Makers of hermetic electronic packages need a machine that solders dies and package lids without flux and without voids. Hotplates and belt furnaces leave trapped gas in the joints. We want a free-standing batch vacuum reflow soldering oven that also works under pressure. One operator fills a fixture in the machine with small packages and loose weights, starts a recipe and watches the solder melt without opening the machine.

It works indoors, in a laboratory or clean workshop, through a full shift. Nothing near the work may shed oil, paint or grease. The chamber must not come open under pressure, and the operator must be able to let the pressure down with power and compressed air off. It must roll to its place.

The site provides nitrogen, argon or forming gas and compressed air at 6 bar, and water at 20 °C and 2 to 4 bar, all on 1/4 inch pipe threads. Pump and process exhausts leave by 1/2 inch threads. A 108 mm duct draws off fumes.

We expect to sell 30 a year. This is a premium machine: cost ranks after safety and joint quality.

| Need | Target or limit |
|---|---|
| Fixture with work | 270 x 270 x 45 mm, 4 kg |
| Work temperature | 400 °C |
| Heating rate, 2 kg load | at least 60 K/min |
| Chamber pressure | 0.1 mbar absolute to 2.5 bar gauge |
| Filling, vacuum to 2.5 bar | within 40 s |
| Output | 2 batches an hour |
| Lid or door of the chamber | opens at least 65°, hand force up to 50 N |
| Loading edge above floor | up to 1200 mm |
| Floor space, doors shut, screen parked, without hoses and cables | 1300 x 1300 mm |
| Mass, dry | up to 450 kg |
| Electrical supply | 230 V single-phase, 60 A |

The designer's answer:

**What the pressure does to a lid**

A 270 mm fixture needs a chamber about 350 mm square, and so a seal on a 378 mm square. I design for 2.8 bar, to leave room over the required 2.5. The lid then lifts with 0.28 N/mm² x 141,900 mm² = 39.7 kN. Vacuum only pushes it shut. This force shapes the chamber, the lid and the lock.

**Loading from above**

A front door over a 350 x 115 mm mouth would see only 10 kN at 2.5 bar. But the operator places small packages and loose weights one by one, and can't do that through a low, deep slot. I choose a top lid and accept the larger force. The chamber's rim lies 1075 mm above the floor. The 55 kg transformer and the pump stand on the base plate, which keeps the weight low.

A round chamber with a bayonet ring needs a 382 mm bore just to pass the fixture's corners. With 40 mm walls, a ring of over 460 mm would have to turn. A square block of 430 mm does the same work with straight locks.

**A cold chamber from one block**

The chamber is milled from 6061 aluminium: walls 40 mm, floor 35 mm. Stainless steel of the same shape would add about 70 kg and carry heat to the water far less well. A casting needs a pattern and risks porosity, which 30 a year don't justify. Gun-drilled passages cool two sides and the front.

The lid is 40 mm thick and is held along two sides. Across the section through the viewport, the bending moment at 2.8 bar is 2.6 kN m, which gives 26 MPa on average. The edge of the hole sees at most three times that, 78 MPa, and 6061-T6 yields at about 240 MPa.

The 6.99 mm ring lies in a dovetail groove with a 6 mm mouth, so it stays put when the lid lifts. The hinge bushes are oblong by 1.5 mm, so the lid settles on the ring and not on its hinges.

**Eight hooks on two bars**

Eight swing bolts would carry 4.4 kN each at 2.5 bar, which is easy for M10. But somebody would undo eight nuts for every batch, and nothing would stop them under pressure. Instead, a bar on each side carries four hooks over rollers on the lid. An air cylinder moves it by 30 mm.

Each hook takes 5 kN at 2.8 bar. Its 16 mm pin is loaded 10 mm from the lid's side: 50 N m, or 124 MPa. Each hook begins with a 2.2 mm lead-in, more than the 1.79 mm by which the ring stands proud, and ends in a flat. Pressure therefore can't drive it back, and the lock holds without air. A 50 mm cylinder pulls with 1057 N at 6 bar; I estimate that locking needs 630 N. The bars are 450 HB wear steel. The rollers run on dry polymer bushes, because grease is barred.

**Heat without mains voltage in the vacuum**

A 15 mm copper plate with cartridge heaters, 270 mm square, weighs 9.8 kg. It takes 3.8 kW just to warm itself at 60 K/min. A 6 mm graphite plate, 305 mm square, weighs 1 kg. I put a graphite element under it.

Mains at 230 V peaks at 325 V, which can strike a glow discharge in thin gas. A transformer gives 42 V instead. The element has 0.137 ohm when hot and, with the mains current limited to 45 A, draws 246 A: 8.3 kW. Water-cooled copper electrodes bring the current in through PEEK insulators, which alumina collars shade from the element.

Boron nitride posts carry shield, element and plate on three shoulders. Plate and shield lie loose, so they can grow. For cooling, fourteen 2 mm nitrogen jets blow through slots in the element on to the plate.

**Gas, vacuum and water**

The room holds 14 L. A 100 L/min flow controller fills it to 2.5 bar gauge in 14 x 3.5 / 100 min = 29 s. A 14 m³/h dry pump keeps oil away. It starts through a 2 mm orifice, so that the rush of gas doesn't shift the solder preforms.

Electrodes, walls and lid share one water circuit. With parallel branches, one could block unnoticed; in series, a single flow switch sees it. At 8 L/min, 5 kW warms the water by 9 K.

**Keeping the lid shut under pressure**

A pressure switch on the chamber opens above 50 mbar and alone feeds the unlocking valve, so neither a program nor a failed driver can unlock a pressurised chamber. A contact stuck shut would defeat this, so a second switch must be added in series. At 50 mbar the 14 L of gas hold only about 2 J. The locking valve gets current only with the lid shut. A relief valve opens at 2.8 bar, for which I design; one set at 3.4 bar would load chamber and lid with 21% more. It must also pass all the gas that can be fed in, or the pressure climbs on. That flow grows with the cooling, so the valve's size has still to be worked out with it. Behind the front doors, a dial shows the pressure and a hand valve lets it down without power or air.

**Cabinet and processes for thirty a year**

No piece gets its own mould or die. The frame is sawn 40 x 40 x 2 mm steel tube, welded to a 6 mm base plate. Walls, doors and hood are laser-cut, folded or rolled, and coated. Chamber, lid and hinges are milled, hinge pins and electrodes turned, and graphite milled dry. Four castors carry the machine: 93 kg apiece on average. On an uneven floor, two diagonally opposite ones can take nearly all of it, 185 kg each, which is too much for castors rated at 150 kg. These are rated at 250 kg, enough for half of the 450 kg allowed.

Pump, valves, cylinders, gas springs, transformer, thyristor unit, controller, computer and fittings are bought. So is a flux trap, which stands unconnected until someone works with flux.

**Order of assembly**

The cabinet is welded, coated and put on castors. Cooler, transformer, pump, trap and switchgear go in, then the rear connections and risers. The chamber is built and leak-tested on the bench with its lid and locks, then lowered in whole. Gas springs, hand vent, gas panel, hoses and wiring follow. Hood, cover, screen, doors and panels close the machine.

**Check against the brief**

- Fixture space: met. The plate is 305 mm square, with 52 mm clear under the lowest screw heads.
- 4 kg load: met. With all of it in the middle, the plate sees about 5 MPa where the grooves for the temperature probes leave 2.5 mm; graphite bears some 40 MPa.
- 400 °C and 60 K/min: to be tested. Plate and 2 kg of graphite need about 3.9 kW of the 8.3 kW.
- 0.1 mbar: to be tested.
- 2.5 bar: strength met by calculation at 2.8 bar: lid 78 of 240 MPa, hardened pins 124 of over 1000, and viewport glass, taken as held only at its rim, 3.3 of the usual 7; tightness to be tested on each chamber.
- Filling: met, 29 s.
- Two batches an hour: missed by estimate, and still to be tested. I estimate that the bare plate loses 60 K in the first minute from 450 °C; a loaded one cools more slowly. With 4 kg of graphite on it that is 12 K. After 6 min of heating and 24 min of cooling, the work is still at 20 + 380 x e^(-24 x 12/430) = 214 °C, too hot to unload. The nitrogen jets and their feed must be enlarged; by how much has to be worked out.
- Lid: 75°, met. Hand force is estimated at 40 N, to be tested.
- Loading edge: met, 1075 mm.
- Floor space: met, about 1150 x 1140 mm. The screen swings out beyond this in use.
- Mass: met by estimate, 370 kg.
- Supply: to be tested. With the heater limited to 48 A, pump 3 A, controls 2.5 A and service outlet 6 A would make 59.5 A and leave no room for error. The limit is therefore set to 45 A. With its tolerance of 5% that is 47.3 A, and 58.8 A in all. The pump's starting current would still be too much at full heat, so the controller holds the heater off while the pump starts.
- Connections: met, with Rp1/4 for gases, air and water, Rp1/2 for both exhausts and a 108 mm stub for the duct.
- Full shift: to be tested. The transformer is rated for 50% duty; heating up takes 6 min of each 30.
- Oil, paint and grease: met inside the chamber, where nothing is painted or greased. Not shown around it: gas springs and air cylinders contain oil or grease, so their shielding has to be worked out, and the cover fork's slot, in which the lift pin rubs, must stay uncoated.
- Cost: not costed.

Some weak spots remain. At 2.8 bar the lid lifts and bows by an estimated 0.66 mm, which leaves the ring 16% squeezed at the worst place, against 23% when locked without pressure. The ring should be changed yearly. The 50 mm viewport shows only part of the plate; the buyer must be asked whether that is enough, and if not, it has to grow. Brass in the exhaust rules out acid vapours. If air fails while the lid is locked, someone must take off the cover and drive the hook bars forward with a drift. Nothing stops that under pressure, so the manual has the hand valve opened first and left open. That relies on the reader, so a receiver must also keep air for one unlocking through the valve that the pressure switch feeds; its size and place have to be worked out.

The model that follows has no air receiver, no larger nitrogen jets and feed, and no relief valve sized for them. These three hold up its release. So do the second pressure switch, the shielding of gas springs and air cylinders, and the uncoated fork slot, which it lacks too.

design.py (build123d, millimetres) builds the pieces and their assembly, and ends with product, the parts list, where each made piece names the folder of its shop programs. Its other words: bodies: what moves as one, the first standing still; joins: how the copies of a body hold; joints: a tree, each at 0 in the pose drawn; stops: copies that meet at the end of a range; loops: pins that close a linkage; order: each copy with the way it comes from, and how far; show: about six seconds of the product at work; along: threaded on before the wire is fixed; carries: the load of its use; yearly: how many are made in a year; spec: the ratings, loads, sizes and flows of such a product; drives: what moves each axis; tools: tool points with their payload; harnesses: wires and cables with their ends, holds and runs, cut to length. Part 1 of 9:

FILE: design.py
"""Batch vacuum and pressure reflow soldering oven. The rear wall lies at y = 0; the operator stands at +y."""

import functools
import math

from build123d import *


X, Y, Z = Vector(1, 0, 0), Vector(0, 1, 0), Vector(0, 0, 1)
CUT = Mode.SUBTRACT
SIDES = (-1, 1)

# Threads: diameter and pitch
G_EIGHTH, G_QUARTER, G_HALF = (9.728, 0.907), (13.157, 1.337), (20.955, 1.814)  # parallel ports, in which ISO 7 taper ends seal
FACE_SEAL, BULKHEAD_THREAD, OUTLET_THREAD, GRIP_THREAD = (14.29, 1.411), (19.05, 1.588), (28.6, 1.814), (42.2, 2.209)
M3, M4, M5, M6, M8, M10, M12 = (3, 0.5), (4, 0.7), (5, 0.8), (6, 1), (8, 1.25), (10, 1.5), (12, 1.75)
M8_FINE, M20_FINE, M22_FINE = (8, 1), (20, 1.5), (22, 1.5)
QUARTER, HALF = G_QUARTER[0], G_HALF[0]
ENGAGE, ENGAGE_HALF, PORT_DEEP, SMALL_PORT_DEEP = 10, 13, 12, 8
RUN_OUT, DRILL_POINT = 3, 0.3  # pitches drilled past a thread; the point's length in diameters
REAM_STOCK, REAM_ROOM = 0.3, 0.5  # left in a hole for the reamer, and drilled past it
CLEAR = {3: 3.4, 4: 4.5, 5: 5.5, 6: 6.6, 8: 9, 10: 11, 20: 20.5}
ACCESS = {6: 12, 8: 15, 10: 18}
CLINCH, CLINCH_SHANK = {3: 4.2, 4: 5.4}, 0.9  # holes for self-clinching nuts
RIVET_HOLE, RIVET_HEAD, RIVET_NECK, RIVET_L = 6, 0.5, 5.5, 10  # blind rivet nut M4
PRESS, BITE = 0.03, 0.2  # a dowel in its hole; a ferrule or collet in a soft tube
LEAD_IN = 0.8

# Cabinet
WIDTH, DEPTH, CORNER_R, WALL = 1096, 920, 25, 2
UNDERSIDE, WALL_TOP, WALL_RETURN = 128, 830, 45
BASE_T = 6
FLOOR = UNDERSIDE + BASE_T
RECESS_W, RECESS_DEEP, LEDGE, JAMB_T, SILL = 900, 12, 15, 4, 193
REAR_RECESS_H = 360
TALL_RECESS = 560  # front and side openings
REAR_MID, TALL_MID = SILL + REAR_RECESS_H / 2, SILL + TALL_RECESS / 2
PANEL_T, PANEL_RETURN, PANEL_GAP, SCREW_INSET = 1.5, 14.5, 1, 8
REAR_SCREWS, SIDE_SCREWS = (-400, 0, 400), (-200, 200)
VENT_W, VENT_H, VENT_Z = 736, 102, 419
MESH_LONG, MESH_SHORT, MESH_STRAND, MESH_T = 29.5, 12.7, 2.6, 1.2
FAN_AT = (97, 283)
DOOR_GAP, DOOR_HINGE_OUT, DOOR_HINGE_Z = 3, 5, (283, 663)
DOOR_W, DOOR_H = RECESS_W / 2 - 1.5 * DOOR_GAP, TALL_RECESS - 2 * DOOR_GAP
DOOR_X, DOOR_HINGE_X = (DOOR_W + DOOR_GAP) / 2, (RECESS_W - DOOR_GAP) / 2
DOOR_OPEN = 187.5
LATCH_X, LATCH_Z, TONGUE_T = 45, 715, 3

# Frame
TUBE, TUBE_WALL, TUBE_R, RAIL_SLEEVE = 40, 2, 4, (12, 9)
POST_X, POST_Y = WIDTH / 2 - WALL - TUBE / 2, (100, DEPTH - 100)
MID_POST = (-304, 270)
BEAM_Z = 855
RAIL_Z = BEAM_Z + TUBE
POST_L, RAIL_L = BEAM_Z - TUBE / 2 - FLOOR, POST_Y[1] - POST_Y[0] + TUBE
RUNNER_Y, RUNNER_L = (320, 600), 1040
TOP_RAIL_L, UPRIGHT_X, DECK_RAIL_X = 1060, 510, 60
HOOD_BOLTS, HOOD_BAR = (-400, 0, 400), (900, 25, 10)

# Castors
CASTOR_X, CASTOR_INSET, CASTOR_TURN = 450, 58, 55
BRAKED_TURN, PEDAL_AT, PEDAL_RIVET, PEDAL_SWING = -90, (-58, 0, -23), 5, 15  # the front pair has brakes
WHEEL_D, WHEEL_W, WHEEL_TRAIL, WHEEL_HUB, WHEEL_AXLE = 100, 40, 38, 44, 10
CASTOR_PLATE, CASTOR_HOLES, CASTOR_RACE, FORK_T = (100, 85, 3), (80, 60), (64, 10), 2.5

# Hood
HOOD_LAP, HOOD_TOP, HOOD_H, HOOD_R = 15, 1063, 260, 28
HOOD_W, HOOD_D = WIDTH + 2 * HOOD_LAP, DEPTH + 2 * HOOD_LAP
DECK_Z = HOOD_TOP - WALL - TUBE / 2
TOP_RAIL_Z = DECK_Z - HOOD_BAR[2]
UPRIGHT_L = TOP_RAIL_Z - BEAM_Z - TUBE
# The opening round the chamber follows it closely, so that nothing is dropped inside: x and y of its main part and of its bays for hinges, gas springs and lid sensor
WELL = (((-235, 235), (338, 778)), ((-143, 143), (285, 350)), ((-266, 266), (367, 413)), ((80, 156), (770, 790)))
APRON_W, APRON_Y, APRON_T, APRON_SCREWS = 334, (281, 343), 1.5, ((-155, 312), (155, 312))
APRON_TUBES, APRON_PLAY = (19, 305, 18), 2  # x, rear end and width of the notches for the lid's water
STUB_AT, STUB_D, STUB_OUT, STUB_SCREWS, STUB_FLANGE_T = (-174, 930), 108, 145, 108, 6
PROBE_AT = STUB_OUT - 16
DRAUGHT_X, DRAUGHT_SCREWS = -380, (-36, 36)
STOP_AT, START_AT, STOP_TRAVEL = (-420, 930), (-330, 930), 5

# Rear wall fittings: x and height
ISOLATOR_AT, ISOLATOR_W, ISOLATOR_T, ISOLATOR_SCREWS = (-489, 740), 72, 12, ((-28, 28), (28, -28))
SAMPLE_AT = (-387, 714)
BLANK_AT, BLANK_SIZE, BLANK_SCREWS = (-300, 679), (104, 78, 1.5), (-40, 40)
RATING_AT, RATING_SIZE = (-467, 632), (104, 88, 0.5)
DATA_AT, DATA_SCREWS, DATA_CUT = (486, 611), (30, 18), (20, 34)
OUTLET_AT, OUTLET_CUT, OUTLET_SCREWS = (484, 491), (35, 74), (-44, 44)
EARTH_AT = (465, 362)
GRIP_AT, CORD_D = (-480, 167), 26
SWITCH_Z, DOOR_SWITCH_X = 433, 150
FLOOR_STUD = (-455, 128)

# Chamber
CHAMBER_X, CHAMBER_Y, SEAL_Z = -247, 560, 1075
CHAMBER_W, CHAMBER_H, CHAMBER_R, ROOM_W, ROOM_H, ROOM_R = 430, 150, 3, 350, 115, 20
EDGE, FLOOR_T, EYE_SQUARE = CHAMBER_W / 2, CHAMBER_H - ROOM_H, 398
FOOT_X, FOOT_Y = EDGE - TUBE / 2, 120
SPACER_D, SPACER_H = 30, SEAL_Z - CHAMBER_H - RAIL_Z - TUBE / 2
SEAL_W, SEAL_R, SEAL_CORD, GROOVE_W, GROOVE_H = 378, 33, 6.99, 12, 5.2
GROOVE_FLANK, GROOVE_ENTRY = 60, 13
WATER_D, WATER_X, WATER_Z = 10, 194, -112
EXHAUST_PORT, VACUUM_PORT, GAUGE_PORT = (120, -50), (120, 50), (-120, 50)
KF_PORTS = (EXHAUST_PORT, VACUUM_PORT, GAUGE_PORT)
PORT_L, PORT_PLAY, WELD_MOAT = 65, 0.1, (32, 44, 3)
GAS_PORT, RELIEF_PORT, SENSOR_PORT, BYPASS_PORT = (-130, 150), (40, -150), (-120, -40), (140, 125)
VENT_PORT, VENT_NIPPLE, BONDED_SEAL = (30, 105), 200, (20.6, 13.7, 2)
SWITCH_PORT, PRESSURE_SWITCH_H = (-50, 60), 72
# The probes rise on the cold side of the shield and lie 128 long in grooves of the plate, their tips under the boat, between two rows of nests
PROBES, PROBE_D, PROBE_BEND, PROBE_TIP, PROBE_GROOVE, PROBE_END_ROOM = [(s * 20, 172) for s in SIDES], 1.5, 6, 24, 2, 4
PROBE_TAIL, PROBE_POT, PROBE_NOTCH, PROBE_DEEP = 42, (6, 30), (10, 15), 3.5
# A leaf, bent by 0.4, presses each tip on its groove's floor with 10 N at 290 MPa, so that the probe follows the plate within about 2 s in vacuum too
LEAF_SIZE, LEAF_T, LEAF_BENT, LEAF_PLAY, LEAF_REACH, LEAF_NOSE = (25, 12, 2.5), 0.5, 0.4, 0.5, 17, 3
LEAF_SUNK, LEAF_Y = PROBE_DEEP - PROBE_D + LEAF_BENT, PROBE_TIP + LEAF_SIZE[1] / 2
LEAF_POCKET = (LEAF_SIZE[0] + 2 * LEAF_PLAY, LEAF_SIZE[1] + 2 * LEAF_PLAY, LEAF_SIZE[2])
LEAF_MIDDLES, LEAF_SCREWS = ([(x + s * out, LEAF_Y) for (x, _), s in zip(PROBES, SIDES)] for out in (LEAF_SIZE[0] / 2 - LEAF_NOSE, LEAF_REACH))
COOLING_X, COOLING_Y, COOLING_Z, COOLING_DROP = 80, 150, -93, 110
COOLING_PORTS = [(s * COOLING_X, COOLING_Y) for s in SIDES]
PIPE_D, PIPE_WALL, PIPE_BEND, JET_D, JETS = 6.35, 0.9, 14, 2, range(30, 2 * COOLING_Y, 40)
FOOT_D, FOOT_OVER, FOOT_SOCKET = 12, 5, 6.4
ELECTRODES, ELECTRODE_D, BUSH_D, BUSH_FLANGE, INSULATOR_D, WASHER_T = ((-140, -140), (140, -140)), 20, 23, 5, 40, 8
BUSH_L, RING_BORE, RING_CORD, RING_GROOVE, RING_GROOVE_W = FLOOR_T - 1, 24, 2.5, 1.9, 3.4
ELECTRODE_RING, SHIELD_ELECTRODE_HOLE = 26, 44  # the washer bears on the floor for 1.5 inside its ring's groove, and for 1.6 outside it
WASHER_COLLAR = (44, 37, 10)  # with the electrode's cooled head, it hides the washer from the element
ELECTRODE_HEAD, ELECTRODE_FLATS, ELECTRODE_STEM, ELECTRODE_THREAD, ELECTRODE_BORE, ELECTRODE_TAP = 36, (30, 10), 70, 33, 75, 12
NUT_H, FLAG_W, FLAG_T, FLAG_REACH, FLAG_DROP, FLAG_END, FLAG_HOLE = 10, 32, 5, 46, 45, 17, 11
POSTS, POST_SEAT = (200, 240), (10, 7)
SHIELD_Z, SHIELD_W, SHIELD_H, SHIELD_T = -103, 334, 48, 1  # its corners stand 4.4 off the wall, and 0.7 when hot
SHIELD_POST_HOLE, HEATER_POST_HOLE = 17.5, 10  # hot, the shield grows 2.5 at a post and the element 0.8
SHIELD_GROWTH = 0.016  # at 860 C, in a ramp with the full load
HEATER_Z, HEATER_T, HEATER_LEGS, HEATER_PITCH, HEATER_SLOT = -84, 5, 8, 40, 4
HEATER_WASHER_T, DISC_SPRING_T = 1.6, 0.9  # the disc keeps 1 kN on the joint when the screw is hot; drawn pressed flat
PLATE_Z, PLATE_W, PLATE_T, PLATE_SEAT = -70, 305, 6, (6, 3)

# Soldering fixture and its work
BOAT_W, BOAT_T, NEST_PITCH, NEST_DEEP, NEST_PLAY = 200, 8, 60, 3, 0.4
NESTS = [(i * NEST_PITCH, j * NEST_PITCH) for j in (-1, 0, 1) for i in (-1, 0, 1)]
PACKAGE_SIZE, PACKAGE_R, PACKAGE_LID = (40, 30, 5), 3.5, 0.4
PILLAR_SQUARE, PILLAR_D, PILLAR_H, PILLAR_SPIGOT, PILLAR_SEAT = 180, 10, 14, (5.8, 4.5), 6
HOLDER_T, HOLDER_SLOT, HOLDER_BORE = 5, (160, 36), 5.2
WEIGHT_STEM, WEIGHT_HEAD = (5, 20), (14, 12)

# Lid, hinges and gas springs
LID_T, LID_OPEN, LID_WATER_X = 40, 75, 60  # its ring is squeezed 26% under vacuum, 23% by the hooks, and 16% where 2.8 bar lifts and bows the lid by 0.66
LID_EYES = (320, 200)  # with the hooks locked, the whole chamber is lifted by these
HINGE_X, HINGE_BACK, HINGE_PIN, HINGE_BLOCK_W, HEEL = 110, 30, 12, 50, 25
HINGE_Y, HINGE_Z = CHAMBER_Y - EDGE - HINGE_BACK, SEAL_Z + LID_T / 2
HINGE_SCREWS, HINGE_SCREW_Z, HINGE_BOSS, HINGE_PLAY = (-13, 13), -47, 15, 0.2
HINGE_BUSH, BUSH_TIGHT, HINGE_FLOAT = 18, 0.04, 1.5  # the gas springs hold the lid at the top of its float, where it lies on the ring, which stands 1.79 proud
HINGE_CLIP, STUD_CLIP = (9, 1.15), (6, 0.75)  # DIN 6799 grooves
ARM_W, ARM_TOP, ARM_SCREWS, ARM_THROAT = 20, 38, (55, 105), 6.5
VIEW_Y, VIEW_BORE, GLASS_D, GLASS_T, VIEW_CIRCLE, VIEW_RING_H = 60, 50, 76, 12, 92, 18
VIEW_SEAL, VIEW_CORD, VIEW_GROOVE, VIEW_GROOVE_W = 58, 3, 2.3, 4
VIEW_RING_D, VIEW_RING_BORE, VIEW_RECESS = VIEW_CIRCLE + 14, VIEW_BORE + 4, (GLASS_D + 0.5, GLASS_T + 1)
LID_SHIELD_W, LID_SHIELD_GAP, LID_SHIELD_SCREWS = 326, 8, (240, 240)
HANGER_D, HANGER_L, HANGER_NECK, HANGER_SLOT = 12, LID_SHIELD_GAP + SHIELD_T, (6.5, SHIELD_T + 0.2), (9.5, 6.9)  # hot, the shield grows 0.9 at a screw
LIFT_Y, LIFT_Z, LIFT_PIN, LIFT_SCREWS = 180, 63, 8, ((-24, -6), (24, -6))
LUG_FOOT, LUG_W, LUG_SLOT, LUG_Y = (64, 8), 28, (10, 4), (-14, 10)
STRUT_X, STRUT_ARM, STRUT_ANCHOR_Y = 254, 65, 470
STRUT_L, STRUT_STROKE, STRUT_ROD, STRUT_TUBE, STRUT_BODY, STRUT_END, STRUT_EYE_T = 305, 100, 8, 18, 142, 20, 10

# Lid locks
# 2.8 bar lifts the lid with 39.7 kN, 5 kN a hook: 124 MPa in a pin, 72 in its seat, 21 in a roller's bush, 82 in a hook, 22 in the lid.
# A roller presses on its hook with 940 MPa, and steel of 450 HB bears 2100 in line contact
LOCK_PINS, LOCK_PIN_D, LOCK_PIN_L, LOCK_PIN_TAP = (-150, -50, 50, 150), 16, 45, 12
ROLLER_D, ROLLER_BORE, ROLLER_PLAY, ROLLER_EDGE = 30, 18, 0.06, 0.5  # one on each lock pin and guide pin, on a bush that runs dry
THRUST_T, THRUST_BORE = 2, 16.3  # washers that stand bars and rollers off the aluminium, and the piston rods 2 off the chamber's wall
KEEPER_T, KEEPER_BORE, KEEPER_D = 2, 8.4, 35
LOCK_TRAVEL, LOCK_Z, HOOK_T, HOOK_PLAY, GUIDE_AHEAD = 30, -52, 15, 0.5, 12
HOOK_X, HOOK_R, HOOK_BACK, HOOK_SOLE, HOOK_TOP = EDGE + THRUST_T + HOOK_PLAY + HOOK_T / 2, 5.5, -8, LOCK_Z - 32, 57
HOOK_TIP, HOOK_THROAT, HOOK_HEEL = -11, 17, 47  # from the middle of a pin
# Ring and gas springs load a bar with 3 kN. At a friction of 0.15 in the bushes it takes 630 N to draw the lid down and 480 N to free it, with no help from the vacuum
HOOK_RAMP = ((HOOK_TIP, 2.2), (-8, 0.3), (-2, 0))  # places and rises of the lead-in and the wedge
HOOK_GAP = 0.02  # over a roller, with the lid on its flange; slots and bushes add 0.11
GUIDE_SLOT, GUIDE_TIGHT = ROLLER_D + 0.1, 0.04  # walls at 60 C loosen a guide pin's fit by 0.01
LOCK_PIN_DEEP = LOCK_PIN_L - THRUST_T - HOOK_T - 2 * HOOK_PLAY
# The hood's opening has a bay for each lock pin's keeper, and one for the front end of each hook bar
LOCK_BAYS = (*(((-243, 243), (CHAMBER_Y + y - 21, CHAMBER_Y + y + 21)) for y in LOCK_PINS), *(((s * HOOK_X - 10, s * HOOK_X + 10), (770, 790)) for s in SIDES))
CYLINDER_W, CYLINDER_R, CYLINDER_L, CYLINDER_HOLES, CYLINDER_ROD, CYLINDER_NOSE = 65.5, 8, 45 + LOCK_TRAVEL, 46.5, 16, 8  # ISO 21287, bore 50
# The stud's head lies in a T-slot of the bar, free by 1 up and down and open sideways, so that the rod takes no side load
ROD_TAP, LOCK_STUD_IN, LOCK_STUD_RELIEF, LOCK_STUD_COLLAR, LOCK_STUD_NECK, LOCK_STUD_HEAD, TOMMY_D = 16, 13, (7.7, 3), 6, (10, 11), 10.8, 4
T_SLOT, T_SLOT_MOUTH, T_SLOT_LIP = (29, 11), 12, 8
SLOT_W, SLOT_MOUTH, SLOT_DEEP, SLOT_LIP, REED_SCREW, REED_OFF = 6.5, 5.2, 4.5, 1.5, -7, 12
CYLINDER_PLATE_T, CYLINDER_PLATE_SCREWS, CYLINDER_PORTS = 16, (42, 67), (CYLINDER_L - 8, 8)

# Lid cover
COVER_W, COVER_D, COVER_Y, COVER_Z = 564, 520, 280, HOOD_TOP + 3
COVER_LOW, COVER_HIGH, COVER_STEP, COVER_R, COVER_T = 81, 114, (240, 270), 6, 2
CHEEK_T, CHEEK_R = 6, 5
PIVOT_X, PIVOT_BACK, PIVOT_UP, PIVOT_SCREWS = 261, 6, 4, (24, 45)
PIVOT_Y, PIVOT_Z = COVER_Y - PIVOT_BACK, COVER_Z + PIVOT_UP
WINDOW, PANE_T = (100, 110), 3
HANDLE_SPAN, HANDLE_Z, RIB_H, FORK_AHEAD = 200, 55, 26, 11

# Service connections and risers
PORT_Z, PORT_PITCH, RISER_Y = 159, 52.5, 60
WATER_IN_X, WATER_OUT_X = -394, -350
*GAS_X, NITROGEN_X, AIR_X, PROCESS_X, PUMP_OUT_X = (WATER_OUT_X + k * PORT_PITCH for k in range(1, 8))
SMALL_PORTS = (WATER_IN_X, WATER_OUT_X, *GAS_X, NITROGEN_X, AIR_X)
BULKHEAD_HEAD, BULKHEAD_L, ELBOW_UP = 6, 32, 18
ELBOW_REACH = RISER_Y - BULKHEAD_L + ENGAGE
CLOSE_NIPPLE, NIPPLE, VALVE_NIPPLE, LONG_NIPPLE = 22, 40, 54, 80
VALVE_L, REGULATOR_L, TEE_L, TEE_BRANCH = 44, 40, 44, 20
GAS_TUBE, LOOP_TUBE, SOCKET_DEEP, CHECK_H, CONNECTOR_H, PUSH_IN_H = 9.5, 8, 12, 37, 22, 20
GAS_BORE, LOOP_BORE, GAS_ORIFICE = 6.5, 5.5, 7
GAS_TEE_L, GAS_TEE_AT, GAS_TEE_DROP, ADAPTER_H = 50, 24, 28, 14
WATER_HOSE, BARB_SEAT, BARB_L = (17, 9.5), 11, 22
WIRE_HOSE, WIRE_PITCH, TAIL_SEAT, TAIL_L, BARB_PITCH, BARB_DEEP = (32, 25), 11, 15, 30, 6, 0.7
BRONZE_TEE_L, BRONZE_BRANCH, BRONZE_NIPPLE, BRONZE_UP, EXHAUST_CHECK_L = 56, 26, 45, 23, 84
RELIEF_D, RELIEF_WALL, RELIEF_BEND, RELIEF_REACH, RELIEF_UP, RELIEF_DROP, RELIEF_OUT = 12.7, 1, 40, 21, 36, 55, 34
FLOW_SWITCH_D, FLOW_SWITCH_L, FLOW_PORT_UP = 28, 138, 24
SAMPLE_TUBE, SAMPLE_TURN, SAMPLE_IN = (6, 4), -35, 34

# Branches, gas panel and pipe clips
WATER_TUBE, BRANCH_TUBE, PILOT_TUBE = (10, 7), (8, 6), (4, 2.5)
LOCK_TUBE = (*PILOT_TUBE, G_EIGHTH)  # pilot tube, at the larger ports of the lock cylinders
PUSH_SIZES = {PILOT_TUBE: (M5, 4, 9, 16), LOCK_TUBE: (G_EIGHTH, 6, 12, 19), SAMPLE_TUBE: (G_EIGHTH, 6, 12, 19), BRANCH_TUBE: (G_EIGHTH, 6, 13, 21),
              WATER_TUBE: (G_QUARTER, 8, 16, 24)}  # thread, its length, body, reach
# All the water passes electrodes, walls, lid and flow switch in turn: 2 bar drives 8 L/min. At the switch's 4 L/min an electrode stays 27 K over the water
HEADER_SIZE, HEADER_ROOM, HEADER_SCREWS, HEADER_PORTS = (36, 52, 49), (WATER_D, 17), (-21, 21), (11, 32)
CASCADE_PORTS, CASCADE_FACE, CASCADE_W, CASCADE_NECK, CASCADE_BORE, DIP_TUBE, SWIVEL_FACE = (11, 32), 18, 20, 8, 10.3, (7.5, 7), 25
UNION_LEG, UNION_BRANCH = 24, 20
GAS_PANEL_X, GAS_PANEL_Y, GAS_PANEL_L, GAS_PANEL_BOLTS = CHAMBER_X - FOOT_X + TUBE / 2, 545, 240, (-40, 90)
SHELF_Z, SHELF_W, SHELF_AXIS = 600, 56, 26
METER_Y, METER_L, METER_AXIS, METER_SCREWS, METER_GASKET = 35, 124, 12.7, ((-34.5, -9), (34.5, 9)), 0.7  # MFC foot
INLET_ADAPTER, OUTLET_ADAPTER, INLET_ORIFICE = 22, 34, 4.5
MANIFOLD_FLOAT, ANCHOR_NOTCH = 6, 26  # slots take up the depth of the taper thread; a notch passes the gas spring's nut
MANIFOLD_W, MANIFOLD_H, MANIFOLD_BORE, MANIFOLD_SCREWS = 40, 100, 8, (-14, 14)
MANIFOLD_Y = METER_Y - METER_L / 2 - INLET_ADAPTER - MANIFOLD_W / 2
MANIFOLD_PORTS = [METER_AXIS + 30 * k for k in range(3)]
PILOT_AT, PILOT_SIZE, PILOT_SCREWS = (-112, 175), (104, 45, 30), ((-45, 36), (45, 36))
PILOT_FEED, PILOT_STATIONS, PILOT_ROWS = -38, (-20, -3, 14, 31), (8, 22)
BRIDGE_X, BRIDGE_Z, BRIDGE_W, BRIDGE_T, CLIP_T, CLIP_W, CLIP_REACH = (-215, 85), 600, 30, 3, 1.6, 12, 8
BRIDGE_FACE = RISER_Y - 8 - RIVET_HEAD
BRIDGE_CLIPS = {"gas": -175, "exhaust": -38, "relief": PROCESS_X + BRONZE_BRANCH + RELIEF_REACH, "sample": 48}
BEAM_CLIPS, NITROGEN_CLIP_Z = (-100, -200), 720
CLIP_BORES = {"gas": GAS_TUBE, "exhaust": 33.6, "relief": 12.8, "sample": SAMPLE_TUBE[0], "water": WATER_HOSE[0], "nitrogen": BRANCH_TUBE[0]}

# Hand vent
# A post holds it by a clamp on each side of the valve: 100 N on the open lever gives 9 MPa in the post and under 30 in the pipe's thread
VENT_CLAMP, VENT_CLAMP_GAP, VENT_CLAMP_SCREWS, VENT_CLAMP_SINK = (42, 16.5, 30), 0.6, (-13, 13), (11, 6)  # a half of DIN 3015-1, group 2
VENT_DROP = VENT_NIPPLE + TEE_L + VALVE_NIPPLE + VALVE_L / 2 - 4 * ENGAGE
VENT_CLAMPS = [VENT_DROP + s * ((VALVE_L + VALVE_NIPPLE) / 2 - ENGAGE) for s in SIDES]
VENT_POST_T, VENT_POST_R, VENT_POST_FOOT, VENT_POST_HOLE = 25, 5.5, (94, 15), 12  # the wide holes let the post be set to the pipe
VENT_POST_SCREWS = [(s * 36, VENT_CLAMP[1] + VENT_POST_T / 2) for s in SIDES]

# KF25 flanges, ISO 2861
KF_D, KF_RIM, KF_RECESS, KF_RECESS_H, KF_TUBE, KF_BORE, KF_WEB, KF_LEG = 40, 3, 26.2, 2.5, 28, 24, 3.9, 50
KF_BEVEL = math.tan(math.radians(15))
POPPET_LIFT, KF_TAIL_BORE = 8, 21

# Slow-pumping bypass. Its orifice passes 0.5 L/s and takes the 14 L chamber to 200 mbar in 45 s, so that preforms stay put
BYPASS_ORIFICE, BYPASS_TUBE, FORELINE_L, FORELINE_PORT = 2, (PIPE_D, 4.35), 25, (26, 0, 24)

# Units in the cabinet
PUMP_AT, PUMP_W, PUMP_L, PUMP_H = (57, 490), 156, 420, 251
PUMP_FEET, PUMP_INLET, PUMP_OUTLET = (186, 300), (0, -20, 276), (-52, 150, 250)
PUMP_BALLAST, PUMP_SOCKET = (-128, 232), (-184, 236)
TRAP_AT, TRAP_D, TRAP_L, TRAP_NOSE, TRAP_TOP, TRAP_FOOT = (-165, 450, 285), 114, 150, 100, (30, 90), 62
TRAP_BOLTS, STAND_W, STAND_FEET = (116, 0), 144, (176, 100)
# The transformer loses 170 W at half duty: 53 K over 0.28 m2 of free case in the fans' draught, whose 185 m3/h it warms by 3 K
TRANSFORMER_AT, TRANSFORMER_SIZE, TRANSFORMER_FEET = (-428, 350), (146, 350, 226), (100, 378)
COOLER_AT, COOLER_SIZE, COOLER_PORTS, COOLER_NOSE = (-256, 325, 404), (56, 150, 172), ((-16, -74), (11, 46)), 17
COOLER_BOLTS = (-40, 40)
COMPUTER_AT, COMPUTER_SIZE, COMPUTER_FEET = (338, 125), (325, 140, 310), 14
STAY_Y, STAY_BOLTS = 42, (134, 154)
COMPUTER_SOCKET_X, KEYBOARD_SOCKET, SERIAL_SOCKET, VIDEO_SOCKET = -37, 288, 258, 216
MINI_DIN_SHELL, D_SUB_SHELL, SHELL_DEEP, MOULDED_PLUG_L = 9, (17, 8, 2.5), 5, 46

# Switchgear
BOARD_X, BOARD_Y, BOARD_W, BOARD_BOLTS = 370, 500, 540, (-200, 200)
DIN_RAILS = ((0, 665, 520), (-110, 415, 300))  # middle, height and length
DIN_HOLES = {520: range(-250, 251, 125), 300: range(-140, 141, 140)}
TRUNK_Z, TRUNK_L, TRUNK_W, TRUNK_H, TRUNK_T, TRUNK_SCREWS = (800, 532, 295), 520, 60, 80, 2, (-235, 0, 235)
TERMINAL_UP, PLUG_PITCH = 40, 3.81
PCB_AT, PCB_SIZE, PCB_UP, PCB_HOLES = (160, 415), (200, 110, 1.6), 20, [(x, y) for x in (-94, 0, 94) for y in (-39, 39)]

# Wiring
LUG_T, LOCK_WASHER_T, CONTACT_WASHER_T, MOUNT_H = 1.5, 0.7, 0.5, 7
DOOR_BOND, WALL_BOND = (395, 570), (480, 370)
HEAVY_LUG_T, HEAVY_LUG_W, HEAVY_LUG_L, HEAVY_BARREL, HEAVY_BARREL_L = 4, 30, 58, 20, 28
BUSBAR_WASHER = (23, 10.5, 2.5)  # conical, drawn pressed flat
GROMMET_AT, GROMMET_HOLE, GROMMET_BORE, REED_TIE_Y = (380, 862), 50, 42, 328
SENSOR_X, SENSOR_SIZE, SENSOR_GAP, SENSOR_SCREWS = 100, (28.6, 19, 6.4), 2, ((-8, 14), (8, 14))
CHAMBER_EARTH, BOND_X, BOND_Z, BOND_FOOT = (EDGE, 35 - EDGE, -132), -250, 880, 3
PRIMARY_STUDS, SECONDARY_POSTS, WINDING_TAP, BUSHING_UP, CORE_EARTH = ((-35, -145), (-35, -75)), ((18, 90), (18, 145)), 18, 10, (40, 170)
SHROUD_SIZE, SHROUD_T, SHROUD_UP, SHROUD_SCREWS = (164, 368, 52), 3, 40, (110, 70)
SHROUD_NOTCHES = ((-110, 26, 20), *((y, 28, 33) for _, y in SECONDARY_POSTS))  # middle, width, and height over the transformer
DRAINS, DRAIN_D = ((-325, 190), (-325, 540)), 10
COMPUTER_SOCKETS, COMPUTER_INLETS = (180, 155), ((-35, 118), (25, 109))

# On the hood
CONSOLE_AT, CONSOLE_TURN, CONSOLE_SWING, CONSOLE_BOLTS = (510, 370), -8, 90, (-26, 26)
CONSOLE_REACH, SCREEN_Z, SCREEN_BACK, SCREEN_SOCKETS, VESA = 232, 250, -40, -95, 75
TRAY_X, TRAY_Z = -155, 48
ANALYSER_AT, ANALYSER_TURN, ANALYSER_SIZE, ANALYSER_FEET = (357, 347), -7, (126, 134, 110), 8
DUCT_AT, DUCT_D = (172, 420), 176


# ---------------------------------------------------------------- features

def seat(point, way, across=None):
    """A place whose z axis points along way."""
    return Plane(origin=point, x_dir=across, z_dir=way).location


def corners(long, wide):
    return [(i * long / 2, j * wide / 2) for j in SIDES for i in SIDES]


def swung(point, degrees):
    """A point of a plane, turned about its origin."""
    turned = Vector(*point).rotate(Axis.Z, degrees)
    return turned.X, turned.Y


def block(x0, x1, y0, y1, z0, z1, mode=Mode.ADD):
    with Locations(((x0 + x1) / 2, (y0 + y1) / 2, (z0 + z1) / 2)):
        Box(abs(x1 - x0), abs(y1 - y0), abs(z1 - z0), mode=mode)


def rods(starts, way, d, length, mode=Mode.ADD):
    with Locations(*[seat(start, way) for start in starts]):
        Cylinder(d / 2, length, align=(Align.CENTER, Align.CENTER, Align.MIN), mode=mode)


def rod(start, way, d, length):
    rods([start], way, d, length)


def holes(starts, way, d, depth):
    rods(starts, way, d, depth, CUT)


def core(size):
    """The tap drill."""
    return round(size[0] - size[1] + 0.01, 1)


def drilled(starts, way, d, depth):
    """Blind holes that end in the drill's point."""
    holes(starts, way, d, depth)
    with Locations(*[seat(Vector(start) + way * depth, way) for start in starts]):
        Cone(d / 2, 0, DRILL_POINT * d, align=(Align.CENTER, Align.CENTER, Align.MIN), mode=CUT)


def tapped(starts, way, size, depth):
    holes(starts, way, size[0], depth)
    drilled(starts, way, core(size), depth + RUN_OUT * size[1])


def reamed(starts, way, d, depth):
    holes(starts, way, d, depth)
    drilled(starts, way, round(d - REAM_STOCK, 1), depth + REAM_ROOM)


def on_level(places, z):
    return [(x, y, z) for x, y in places]


def ring_groove(bore, wide, z0, z1, places=((0, 0),)):
    with BuildSketch(Plane.XY.offset(z0)) as ring:
        with Locations(*places):
            Circle(bore / 2 + wide)
            Circle(bore / 2, mode=CUT)
    extrude(ring.sketch, amount=z1 - z0, dir=Z, mode=CUT)


def bent_pipe(points, radius, d, wall):
    with BuildPart() as pipe:
        with BuildLine():
            FilletPolyline(*points, radius=radius)
        with BuildSketch(Plane(points[0], z_dir=Vector(points[1]) - Vector(points[0]))):
            Circle(d / 2)
            Circle(d / 2 - wall, mode=CUT)
        sweep()
    return pipe.part


def disc(d, z0, z1, mode=Mode.ADD):
    rods([(0, 0, z0)], Z, d, z1 - z0, mode)


def hexagon(flats, start, length, way=Z):
    """A hexagon from a point, or from a height on the z axis."""
    with BuildSketch(Plane(origin=start if isinstance(start, tuple) else (0, 0, start), z_dir=way)) as section:
        RegularPolygon(flats / 2, 6, major_radius=False)
    extrude(section.sketch, amount=length, dir=way)


def pad(long, wide, radius, z0, z1, at=(0, 0), mode=Mode.ADD):
    with BuildSketch(Plane.XY.offset(z0)) as outline:
        with Locations(at):
            RectangleRounded(long, wide, radius)
    extrude(outline.sketch, amount=z1 - z0, dir=Z, mode=mode)


def folded(plane, line, thick, radius, length):
    """Sheet folded along a line through its middle, with one inside radius, reaching half its length to each side of the plane."""
    points = [Vector(*p) for p in line]
    ways = [(b - a).normalized() for a, b in zip(points, points[1:])]
    normals = [Z.cross(way) for way in ways]
    mitres = [normals[0], *((a + b) / (1 + a.dot(b)) for a, b in zip(normals, normals[1:])), normals[-1]]
    right, left = ([p + m * side * thick / 2 for p, m in zip(points, mitres)] for side in SIDES)
    with BuildSketch(plane) as section:
        Polygon(*right, *left[::-1], align=None)
        for k in range(1, len(points) - 1):
            inner, outer = (left, right) if ways[k - 1].cross(ways[k]).Z > 0 else (right, left)
            fillet(section.vertices().sort_by_distance(inner[k])[0], radius)
            fillet(section.vertices().sort_by_distance(outer[k])[0], radius + thick)
    extrude(section.sketch, amount=length / 2, both=True)


def channel(wide, deep, thick):
    """Middle line of a U whose back lies outside at 0 and whose legs hang down."""
    half = (wide - thick) / 2
    return [(-half, -deep), (-half, -thick / 2), (half, -thick / 2), (half, -deep)]


def pan(long, wide, deep, thick, radius, line=None):
    """A sheet with its face at z = 0 and four edges folded down; line is another section along y."""
    folded(Plane.XZ, channel(long, deep, thick), thick, radius, wide - 2 * (radius + thick))
    folded(Plane.YZ, line or channel(wide, deep, thick), thick, radius, long - 2 * (radius + thick))


def box_tube(length):
    """Frame tube along x, about its middle."""
    with BuildSketch(Plane.YZ) as section:
        RectangleRounded(TUBE, TUBE, TUBE_R)
        RectangleRounded(TUBE - 2 * TUBE_WALL, TUBE - 2 * TUBE_WALL, TUBE_R - TUBE_WALL, mode=CUT)
    extrude(section.sketch, amount=length / 2, both=True)


@functools.cache
def kf_flange(length, tube=KF_TUBE, bore=KF_BORE):
    """A KF25 flange with its face on z = 0 and its tube up to length."""
    back = KF_RIM + KF_BEVEL * (KF_D - tube) / 2
    with BuildPart() as port:
        with BuildSketch(Plane.XZ):
            Polygon((bore / 2, KF_RECESS_H), (KF_RECESS / 2, KF_RECESS_H), (KF_RECESS / 2, 0), (KF_D / 2, 0), (KF_D / 2, KF_RIM),
                    (tube / 2, back), (tube / 2, length), (bore / 2, length), align=None)
        revolve(axis=Axis.Z)
    return port.part


def course(start, via, end, straight):
    """Middle line of a hose, measured from its first end. It leaves each end along that place's z axis, and runs straight through each clip among its points."""
    origin, last, points = start.position, Plane(end), []
    way = Plane(start).z_dir
    with BuildLine() as line:
        tip = Line((0, 0, 0), way * straight) @ 1
        for stop in (*via, end):
            if not isinstance(stop, Location):
                points.append(Vector(stop) - origin)
                continue
            onward, before, after = (-last.z_dir, straight, 0) if stop is end else (Plane(stop).z_dir, CLIP_W, CLIP_W)
            entry = stop.position - origin - onward * before
            Spline(tip, *points, entry, tangents=(way, onward), tangent_scalars=(1, 1) if points else (1.2, 1.2))
            tip, way, points = Line(entry, entry + onward * (before + after)) @ 1, onward, []
    return line.wire()


# ---------------------------------------------------------------- standard parts

@functools.cache
def make_cap_screw(d, length):
    head, key = {4: (7, 3), 5: (8.5, 4), 6: (10, 5), 8: (13, 6), 10: (16, 8)}[d]
    with BuildPart() as screw:
        disc(head, 0, d)
        disc(d, -length, 0)
        with BuildSketch(Plane.XY.offset(d)):
            RegularPolygon(key / 2, 6, major_radius=False)
        extrude(amount=-d / 2, mode=CUT)
    return screw.part


@functools.cache
def make_button_screw(d, length):
    head, high, key = {3: (5.7, 1.65, 2), 4: (7.6, 2.2, 2.5), 5: (9.5, 2.75, 3), 6: (10.5, 3.3, 4), 8: (14, 4.4, 5)}[d]
    with BuildPart() as screw:
        with BuildSketch(Plane.XZ):
            with BuildLine():
                Polyline((0.62 * key, high), (0, high), (0, -length), (d / 2, -length), (d / 2, 0), (head / 2, 0), (head / 2, 0.15 * high))
                RadiusArc((0.62 * key, high), (head / 2, 0.15 * high), 0.6 * head)
            make_face()
        revolve(axis=Axis.Z)
        with BuildSketch(Plane.XY.offset(high)):
            RegularPolygon(key / 2, 6, major_radius=False)
        extrude(amount=-0.6 * high, mode=CUT)
    return screw.part


@functools.cache
def make_bolt(d, length):
    flats, high = {6: (10, 4), 8: (13, 5.3), 10: (16, 6.4)}[d]
    with BuildPart() as bolt:
        hexagon(flats, 0, high)
        disc(d, -length, 0)
    return bolt.part


@functools.cache
def make_nut(d, size=None):
    flats, high = size or {4: (7, 3.2), 6: (10, 5.2), 8: (13, 6.8), 10: (16, 8.4), 20: (30, NUT_H)}[d]
    with BuildPart() as nut:
        hexagon(flats, 0, high)
        disc(d, 0, high, CUT)
    return nut.part


@functools.cache
def make_lock_nut(d):
    crown, high = {4: (6.6, 5), 6: (9.4, 7), 8: (12.2, 9.2)}[d]
    with BuildPart() as nut:
        add(make_nut(d))
        disc(crown, 0, high)
        disc(d, 0, high, CUT)
    return nut.part


def make_clinch_nut(d):
    body, high = {3: (6.3, 1.5), 4: (7.9, 2)}[d]
    with BuildPart() as nut:
        disc(body, 0, high)
        disc(CLINCH[d], -CLINCH_SHANK, 0)
        disc(d, -CLINCH_SHANK, high, CUT)
    return nut.part


def make_rivet_nut():  # as it is before its neck is folded behind the wall
    with BuildPart() as nut:
        disc(6.9, 0, RIVET_HEAD)
        disc(RIVET_HOLE, -RIVET_L, 0)
        disc(M4[0], -RIVET_L, 0, CUT)
        disc(4.7, -RIVET_NECK, RIVET_HEAD, CUT)
    return nut.part


def make_flange_bolt(d, length):
    flats, high, flange = {5: (8, 5.4, 11.8), 6: (10, 6.6, 14.2)}[d]
    with BuildPart() as bolt:
        hexagon(flats, 0, high)
        disc(flange, 0, 1)
        disc(d, -length, 0)
    return bolt.part


@functools.cache
def make_sleeve(outside, bore, length):
    """Washers, spacers, bushes and pipe nipples."""
    with BuildPart() as sleeve:
        disc(outside, 0, length)
        disc(bore, 0, length, CUT)
    return sleeve.part


def make_dowel(d, length):
    with BuildPart() as dowel:
        disc(d, 0, length)
        chamfer(dowel.edges().filter_by(GeomType.CIRCLE), d / 10)
    return dowel.part


def make_e_clip(groove, outside, thick):
    with BuildPart() as clip:
        with BuildSketch():
            Circle(outside / 2)
            Circle(groove / 2, mode=CUT)
            with Locations((outside / 2, 0)):
                Rectangle(outside, 0.6 * groove, mode=CUT)
        extrude(amount=thick)
    return clip.part


def make_o_ring(bore, cord):
    with BuildPart() as ring:
        Torus((bore + cord) / 2, cord / 2)
    return ring.part


def make_threaded_rod(d, length):
    with BuildPart() as stud:
        disc(d, -length, 0)
    return stud.part


def make_pull_dowel():
    with BuildPart() as pin:
        disc(LOCK_PIN_D, 0, LOCK_PIN_L)
        chamfer(pin.edges().group_by(Axis.Z)[0], 2 * LEAD_IN)
        disc(M8[0], LOCK_PIN_L - LOCK_PIN_TAP, LOCK_PIN_L, CUT)
    return pin.part


def make_vented_screw(plain):
    """Its bore lets the air out of a blind hole in the vacuum."""
    with BuildPart() as screw:
        add(plain)
        Hole(0.6)
    return screw.part


def clip_screw(line):
    """From the middle of a line to the screw of its clip."""
    return CLIP_BORES[line] / 2 + CLIP_REACH


def make_pipe_clip(line):
    """P-clip about the z axis; its legs lie on a face toward -y."""
    outside = CLIP_BORES[line] / 2 + CLIP_T
    with BuildPart() as clip:
        Cylinder(outside, CLIP_W)
        block(0, clip_screw(line) + CLIP_W / 2, -outside, 2 * CLIP_T - outside, -CLIP_W / 2, CLIP_W / 2)
        Cylinder(outside - CLIP_T, CLIP_W, mode=CUT)
        holes([(clip_screw(line), -outside, 0)], Y, CLEAR[4], 2 * CLIP_T)
    return clip.part


# ---------------------------------------------------------------- frame
# Walls, jambs, panels and what they carry have x along the wall, y up and z outward.

CASTORS = [(x, DEPTH / 2 + y) for x, y in corners(2 * CASTOR_X, DEPTH - 2 * CASTOR_INSET)]
CASTOR_BOLTS = [(x + u, y + v) for x, y in CASTORS for u, v in corners(*CASTOR_HOLES)]
UNIT_BOLTS = [(at[0] + u, at[1] + v) for at, feet in ((PUMP_AT, PUMP_FEET), (TRANSFORMER_AT, TRANSFORMER_FEET)) for u, v in corners(*feet)]
SHEET_BOLTS = [*((TRAP_AT[0] + u, TRAP_AT[1] + v) for u, v in corners(*STAND_FEET)), *((BOARD_X + TUBE / 2, BOARD_Y + v) for v in BOARD_BOLTS)]


def make_base_plate():
    with BuildPart() as plate:
        pad(WIDTH - 2 * WALL, DEPTH - 2 * WALL, CORNER_R - WALL, 0, BASE_T)
        holes([(x, y - DEPTH / 2, 0) for x, y in CASTOR_BOLTS], Z, CLEAR[8], BASE_T)
        holes([(x, y - DEPTH / 2, 0) for x, y in UNIT_BOLTS + SHEET_BOLTS], Z, 6, BASE_T)
        holes([(FLOOR_STUD[0], FLOOR_STUD[1] - DEPTH / 2, 0)], Z, CLEAR[6], BASE_T)
        holes([(x, y - DEPTH / 2, 0) for x, y in DRAINS], Z, DRAIN_D, BASE_T)  # spilt water runs out before it reaches the cables
    return plate.part


def frame_member(length, *rows):
    """A length of frame tube. A row is (the wall's outward way, places along it, diameter)."""
    with BuildPart() as member:
        box_tube(length)
        for way, places, d in rows:
            holes([X * x + way * TUBE / 2 for x in places], -way, d, TUBE / 2)
    return member.part


def bolted(way, places, d):
    """A cap screw bears on the inside of one wall; its head and the key pass through the other."""
    return (way, places, CLEAR[d]), (-way, places, ACCESS[d])


VENTED = (-Z, [0], 5)  # a tube that is welded shut breathes through a hole


def along_rail(middle, offsets):
    return [middle + y - DEPTH / 2 for y in offsets]


def make_runner():
    return frame_member(RUNNER_L)


def make_post():
    return frame_member(POST_L, VENTED)


def make_cooler_post():
    middle = FLOOR + POST_L / 2
    return frame_member(POST_L, *bolted(-Z, [COOLER_AT[2] + z - middle for z in COOLER_BOLTS], 6),
                        (Z, [SHELF_Z + z - clip_screw("gas") - middle for z in MANIFOLD_PORTS], RIVET_HOLE), (-Z, [NITROGEN_CLIP_Z + clip_screw("nitrogen") - middle], RIVET_HOLE))


def make_cross_beam():
    return frame_member(WIDTH - 2 * WALL, (Z, [DRAUGHT_X + x for x in DRAUGHT_SCREWS], RIVET_HOLE), (Y, [x + clip_screw("water") for x in BEAM_CLIPS], RIVET_HOLE))


def make_middle_beam():
    return frame_member(CHAMBER_W)


def make_chamber_rail():
    return frame_member(RAIL_L, *bolted(Z, along_rail(CHAMBER_Y, (-FOOT_Y, FOOT_Y)), 10), *((Y * s, along_rail(STRUT_ANCHOR_Y, [0]), RAIL_SLEEVE[0] + PORT_PLAY) for s in SIDES),
                        *bolted(-Y, along_rail(GAS_PANEL_Y, GAS_PANEL_BOLTS), 6))


def make_rail_sleeve():
    """Welded through a chamber rail, so that the anchor stud's nut can't crush it."""
    return make_sleeve(*RAIL_SLEEVE, TUBE)


def make_board_rail():
    return frame_member(RAIL_L, *bolted(-Z, along_rail(BOARD_Y, BOARD_BOLTS), 6), *bolted(Y, along_rail(0, STAY_BOLTS), 6))


def make_upright():
    return frame_member(UPRIGHT_L, VENTED)


def make_top_rail():
    return frame_member(TOP_RAIL_L, *bolted(Z, HOOD_BOLTS, 6))


def make_deck_rail():
    return frame_member(RAIL_L - 2 * TUBE)


def make_console_rail():
    return frame_member(RAIL_L - 2 * TUBE, *bolted(Z, along_rail(CONSOLE_AT[1], CONSOLE_BOLTS), 8))


def make_castor_plate():
    long, wide, thick = CASTOR_PLATE
    race, high = CASTOR_RACE
    under = -thick - high - FORK_T - 0.2
    with BuildPart() as plate:
        pad(long, wide, 7.5, -thick, 0)
        holes([(x, y, 0) for x, y in corners(*CASTOR_HOLES)], -Z, CLEAR[8], thick)
        with Locations((0, 0, -thick)):  # upper ball race
            Cone(0.46 * race, 0.36 * race, 0.45 * high, align=(Align.CENTER, Align.CENTER, Align.MAX))
        disc(WHEEL_AXLE + 2, under, -thick)  # king pin, riveted under the fork
        disc(18, under - 3, under)
    return plate.part


def make_castor_fork():
    race, high = CASTOR_RACE
    top, axle = -CASTOR_PLATE[2] - high, WHEEL_D / 2 - UNDERSIDE
    wide = WHEEL_HUB + 2 * FORK_T
    with BuildPart() as fork:
        folded(Plane.YZ, [(y, z + top) for y, z in channel(wide, UNDERSIDE, FORK_T)], FORK_T, 1.5 * FORK_T, 2 * WHEEL_D)
        with BuildSketch(Plane.XZ) as side:
            Polygon((-race / 2, top), (-WHEEL_TRAIL - 16, axle - 13), (-WHEEL_TRAIL + 8, axle - 13), (race / 2, top - high), (race / 2, top), align=None)
            fillet(side.vertices().group_by(Axis.Y)[0], 12)
        extrude(amount=wide, both=True, mode=Mode.INTERSECT)
        with Locations((0, 0, top)):  # lower ball race
            Cone(race / 2, 0.46 * race, high / 2, align=(Align.CENTER, Align.CENTER, Align.MIN))
        disc(WHEEL_AXLE + 2.2, top - FORK_T, 0, CUT)
        rod((-WHEEL_TRAIL, -wide / 2 - 8, axle), Y, WHEEL_AXLE, wide + 16)
        for s in SIDES:
            hexagon(16, (-WHEEL_TRAIL, s * wide / 2, axle), 6.5, Y * s)
    return fork.part


def make_braked_fork():
    """Two ears carry the pedal's rivet."""
    x, _, z = PEDAL_AT
    with BuildPart() as fork:
        add(make_castor_fork())
        for s in SIDES:
            block(x, -CASTOR_RACE[0] / 2, s * WHEEL_HUB / 2, s * (WHEEL_HUB / 2 + FORK_T), z - PEDAL_RIVET, z + PEDAL_RIVET / 2)
            rod((x, s * WHEEL_HUB / 2, z), Y * s, 2 * PEDAL_RIVET, FORK_T)
        rod((x, -WHEEL_HUB / 2, z), Y, PEDAL_RIVET, WHEEL_HUB)
    return fork.part


def make_brake_pedal():
    """About its rivet."""
    with BuildPart() as pedal:
        with BuildSketch():
            Polygon((0, 3.9), (-18, -0.7), (-54, -8.7), (-54, -11.3), (-18, -3.3), (0, -3.9), align=None)
            Circle(4)
            Circle(PEDAL_RIVET / 2 + 0.1, mode=CUT)
        extrude(amount=WHEEL_HUB / 2 - 0.4, both=True)
    return pedal.part


def make_castor_wheel():
    with BuildPart() as wheel:
        Cylinder(WHEEL_D / 2, WHEEL_W)
        fillet(wheel.edges().filter_by(GeomType.CIRCLE), 5)
        for s in SIDES:
            holes([(0, 0, s * WHEEL_W / 2)], Z * -s, 0.66 * WHEEL_D, 0.3 * WHEEL_W)
        Cylinder(11, WHEEL_HUB - 0.4)
        Cylinder(WHEEL_AXLE / 2 + 0.1, WHEEL_HUB, mode=CUT)
    return wheel.part

# ---------------------------------------------------------------- walls, panels and doors

def end_wall(recess_h):
    """Front or rear wall with its two rolled corners and its opening; heights are from the floor."""
    plane = Plane((0, (UNDERSIDE + WALL_TOP) / 2, 0), X, -Y)
    folded(plane, channel(WIDTH, WALL_RETURN, WALL), WALL, CORNER_R - WALL, WALL_TOP - UNDERSIDE)
    block(-RECESS_W / 2, RECESS_W / 2, SILL, SILL + recess_h, -WALL, 0, CUT)


def around(at, offsets):
    return [(at[0] + u, at[1] + v, 0) for u, v in offsets]


def make_rear_wall():
    with BuildPart() as wall:
        end_wall(REAR_RECESS_H)
        holes([(x, PORT_Z, 0) for x in SMALL_PORTS], -Z, 19.5, WALL)
        holes([(x, PORT_Z, 0) for x in (PROCESS_X, PUMP_OUT_X)], -Z, 29, WALL)
        for at, d in ((GRIP_AT, 43), (SAMPLE_AT, 19.5), (ISOLATOR_AT, 12), (EARTH_AT, CLEAR[6])):
            holes([(*at, 0)], -Z, d, WALL)
        holes(around(ISOLATOR_AT, ISOLATOR_SCREWS), -Z, CLEAR[4], WALL)
        holes(around(BLANK_AT, [(x, 0) for x in BLANK_SCREWS]), -Z, CLINCH[4], WALL)
        holes(around(DATA_AT, corners(*DATA_SCREWS)), -Z, CLINCH[3], WALL)
        holes(around(OUTLET_AT, [(0, y) for y in OUTLET_SCREWS]), -Z, CLEAR[3], WALL)
        pad(56, 44, 3, -WALL, 0, BLANK_AT, CUT)  # spare opening
        pad(*DATA_CUT, 1, -WALL, 0, DATA_AT, CUT)
        pad(*OUTLET_CUT, 1, -WALL, 0, OUTLET_AT, CUT)
    return wall.part


def make_front_wall():
    with BuildPart() as wall:
        end_wall(TALL_RECESS)
    return wall.part


def make_side_wall():
    half = DEPTH / 2 - WALL_RETURN
    with BuildPart() as wall:
        block(-half, half, UNDERSIDE, WALL_TOP, -WALL, 0)
        block(-TALL_RECESS / 2, TALL_RECESS / 2, SILL, SILL + TALL_RECESS, -WALL, 0, CUT)
    return wall.part


def jamb(length, screws=()):
    """Mitred angle behind one edge of an opening; the edge lies along x, the ledge toward -y."""
    back = -RECESS_DEEP - JAMB_T
    with BuildPart() as angle:
        with BuildSketch(Plane.XY.offset(back)):
            Polygon((LEDGE - length / 2, -LEDGE), (length / 2 - LEDGE, -LEDGE), (length / 2 + JAMB_T, JAMB_T), (-length / 2 - JAMB_T, JAMB_T), align=None)
        extrude(amount=-back - WALL)
        block(-length, length, -LEDGE, 0, -RECESS_DEEP, 0, CUT)
        if screws:
            holes([(x, -SCREW_INSET, back) for x in screws], Z, 4, JAMB_T)
    return angle.part


def make_long_jamb():
    return jamb(RECESS_W)


def make_head_jamb():
    return jamb(RECESS_W, REAR_SCREWS)


def make_short_jamb():
    return jamb(REAR_RECESS_H)


def make_tall_jamb():
    return jamb(TALL_RECESS)


def make_side_jamb():
    return jamb(TALL_RECESS, SIDE_SCREWS)


def panel(recess_w, recess_h, screws, flanges):
    """A pan that lies flush in a recess, with a screw flange on the ledge above (1) or below (-1)."""
    long, high = (size - 2 * (LEDGE + PANEL_GAP) for size in (recess_w, recess_h))
    line = channel(high, PANEL_RETURN, PANEL_T)
    level, rim = PANEL_T / 2 - RECESS_DEEP, recess_h / 2 - PANEL_GAP
    if 1 in flanges:
        line[-1:] = [(line[-1][0], level), (rim, level)]
    if -1 in flanges:
        line[:1] = [(-rim, level), (line[0][0], level)]
    pan(long, high, PANEL_RETURN, PANEL_T, PANEL_T, line)
    holes([(x, s * (recess_h / 2 - SCREW_INSET), -RECESS_DEEP) for s in flanges for x in screws], Z, CLEAR[4], PANEL_T)


def make_rear_panel():
    fan = (FAN_AT[0], FAN_AT[1] - REAR_MID)
    with BuildPart() as sheet:
        panel(RECESS_W, REAR_RECESS_H, REAR_SCREWS, [1])
        pad(VENT_W, VENT_H, 1, -PANEL_T, 0, (0, VENT_Z - REAR_MID), CUT)
        holes([(*fan, 0)], -Z, 115, PANEL_T)
        holes(around(fan, corners(FAN_PITCH, FAN_PITCH)), -Z, CLEAR[4], PANEL_T)
    return sheet.part


def make_side_panel():
    with BuildPart() as sheet:
        panel(TALL_RECESS, TALL_RECESS, SIDE_SCREWS, SIDES)
    return sheet.part


def make_vent_mesh():
    """Flattened expanded metal."""
    open_share = 1 - MESH_STRAND * math.hypot(1 / MESH_LONG, 1 / MESH_SHORT)
    a, b = open_share * MESH_LONG / 2, open_share * MESH_SHORT / 2
    columns, rows = math.ceil(VENT_W / MESH_LONG), math.ceil(VENT_H / MESH_SHORT)
    middles = [(i * MESH_LONG / 2, j * MESH_SHORT / 2) for i in range(-columns, columns + 1) for j in range(-rows, rows + 1) if (i + j) % 2]
    diamonds = [Wire.make_polygon([(x - a, y), (x, y - b), (x + a, y), (x, y + b)]) for x, y in middles]
    with BuildPart() as mesh:
        extrude(Face(Wire.make_rect(VENT_W + 32, VENT_H + 32), diamonds), amount=MESH_T, dir=-Z, clean=False)
    return mesh.part


def door(side):
    with BuildPart() as sheet:
        pan(DOOR_W, DOOR_H, RECESS_DEEP, PANEL_T, PANEL_T)
        holes([(side * (LATCH_X - DOOR_X), LATCH_Z - TALL_MID, 0)], -Z, 22.5, PANEL_T)
    return sheet.part


def make_left_door():
    return door(-1)


def make_right_door():
    return door(1)
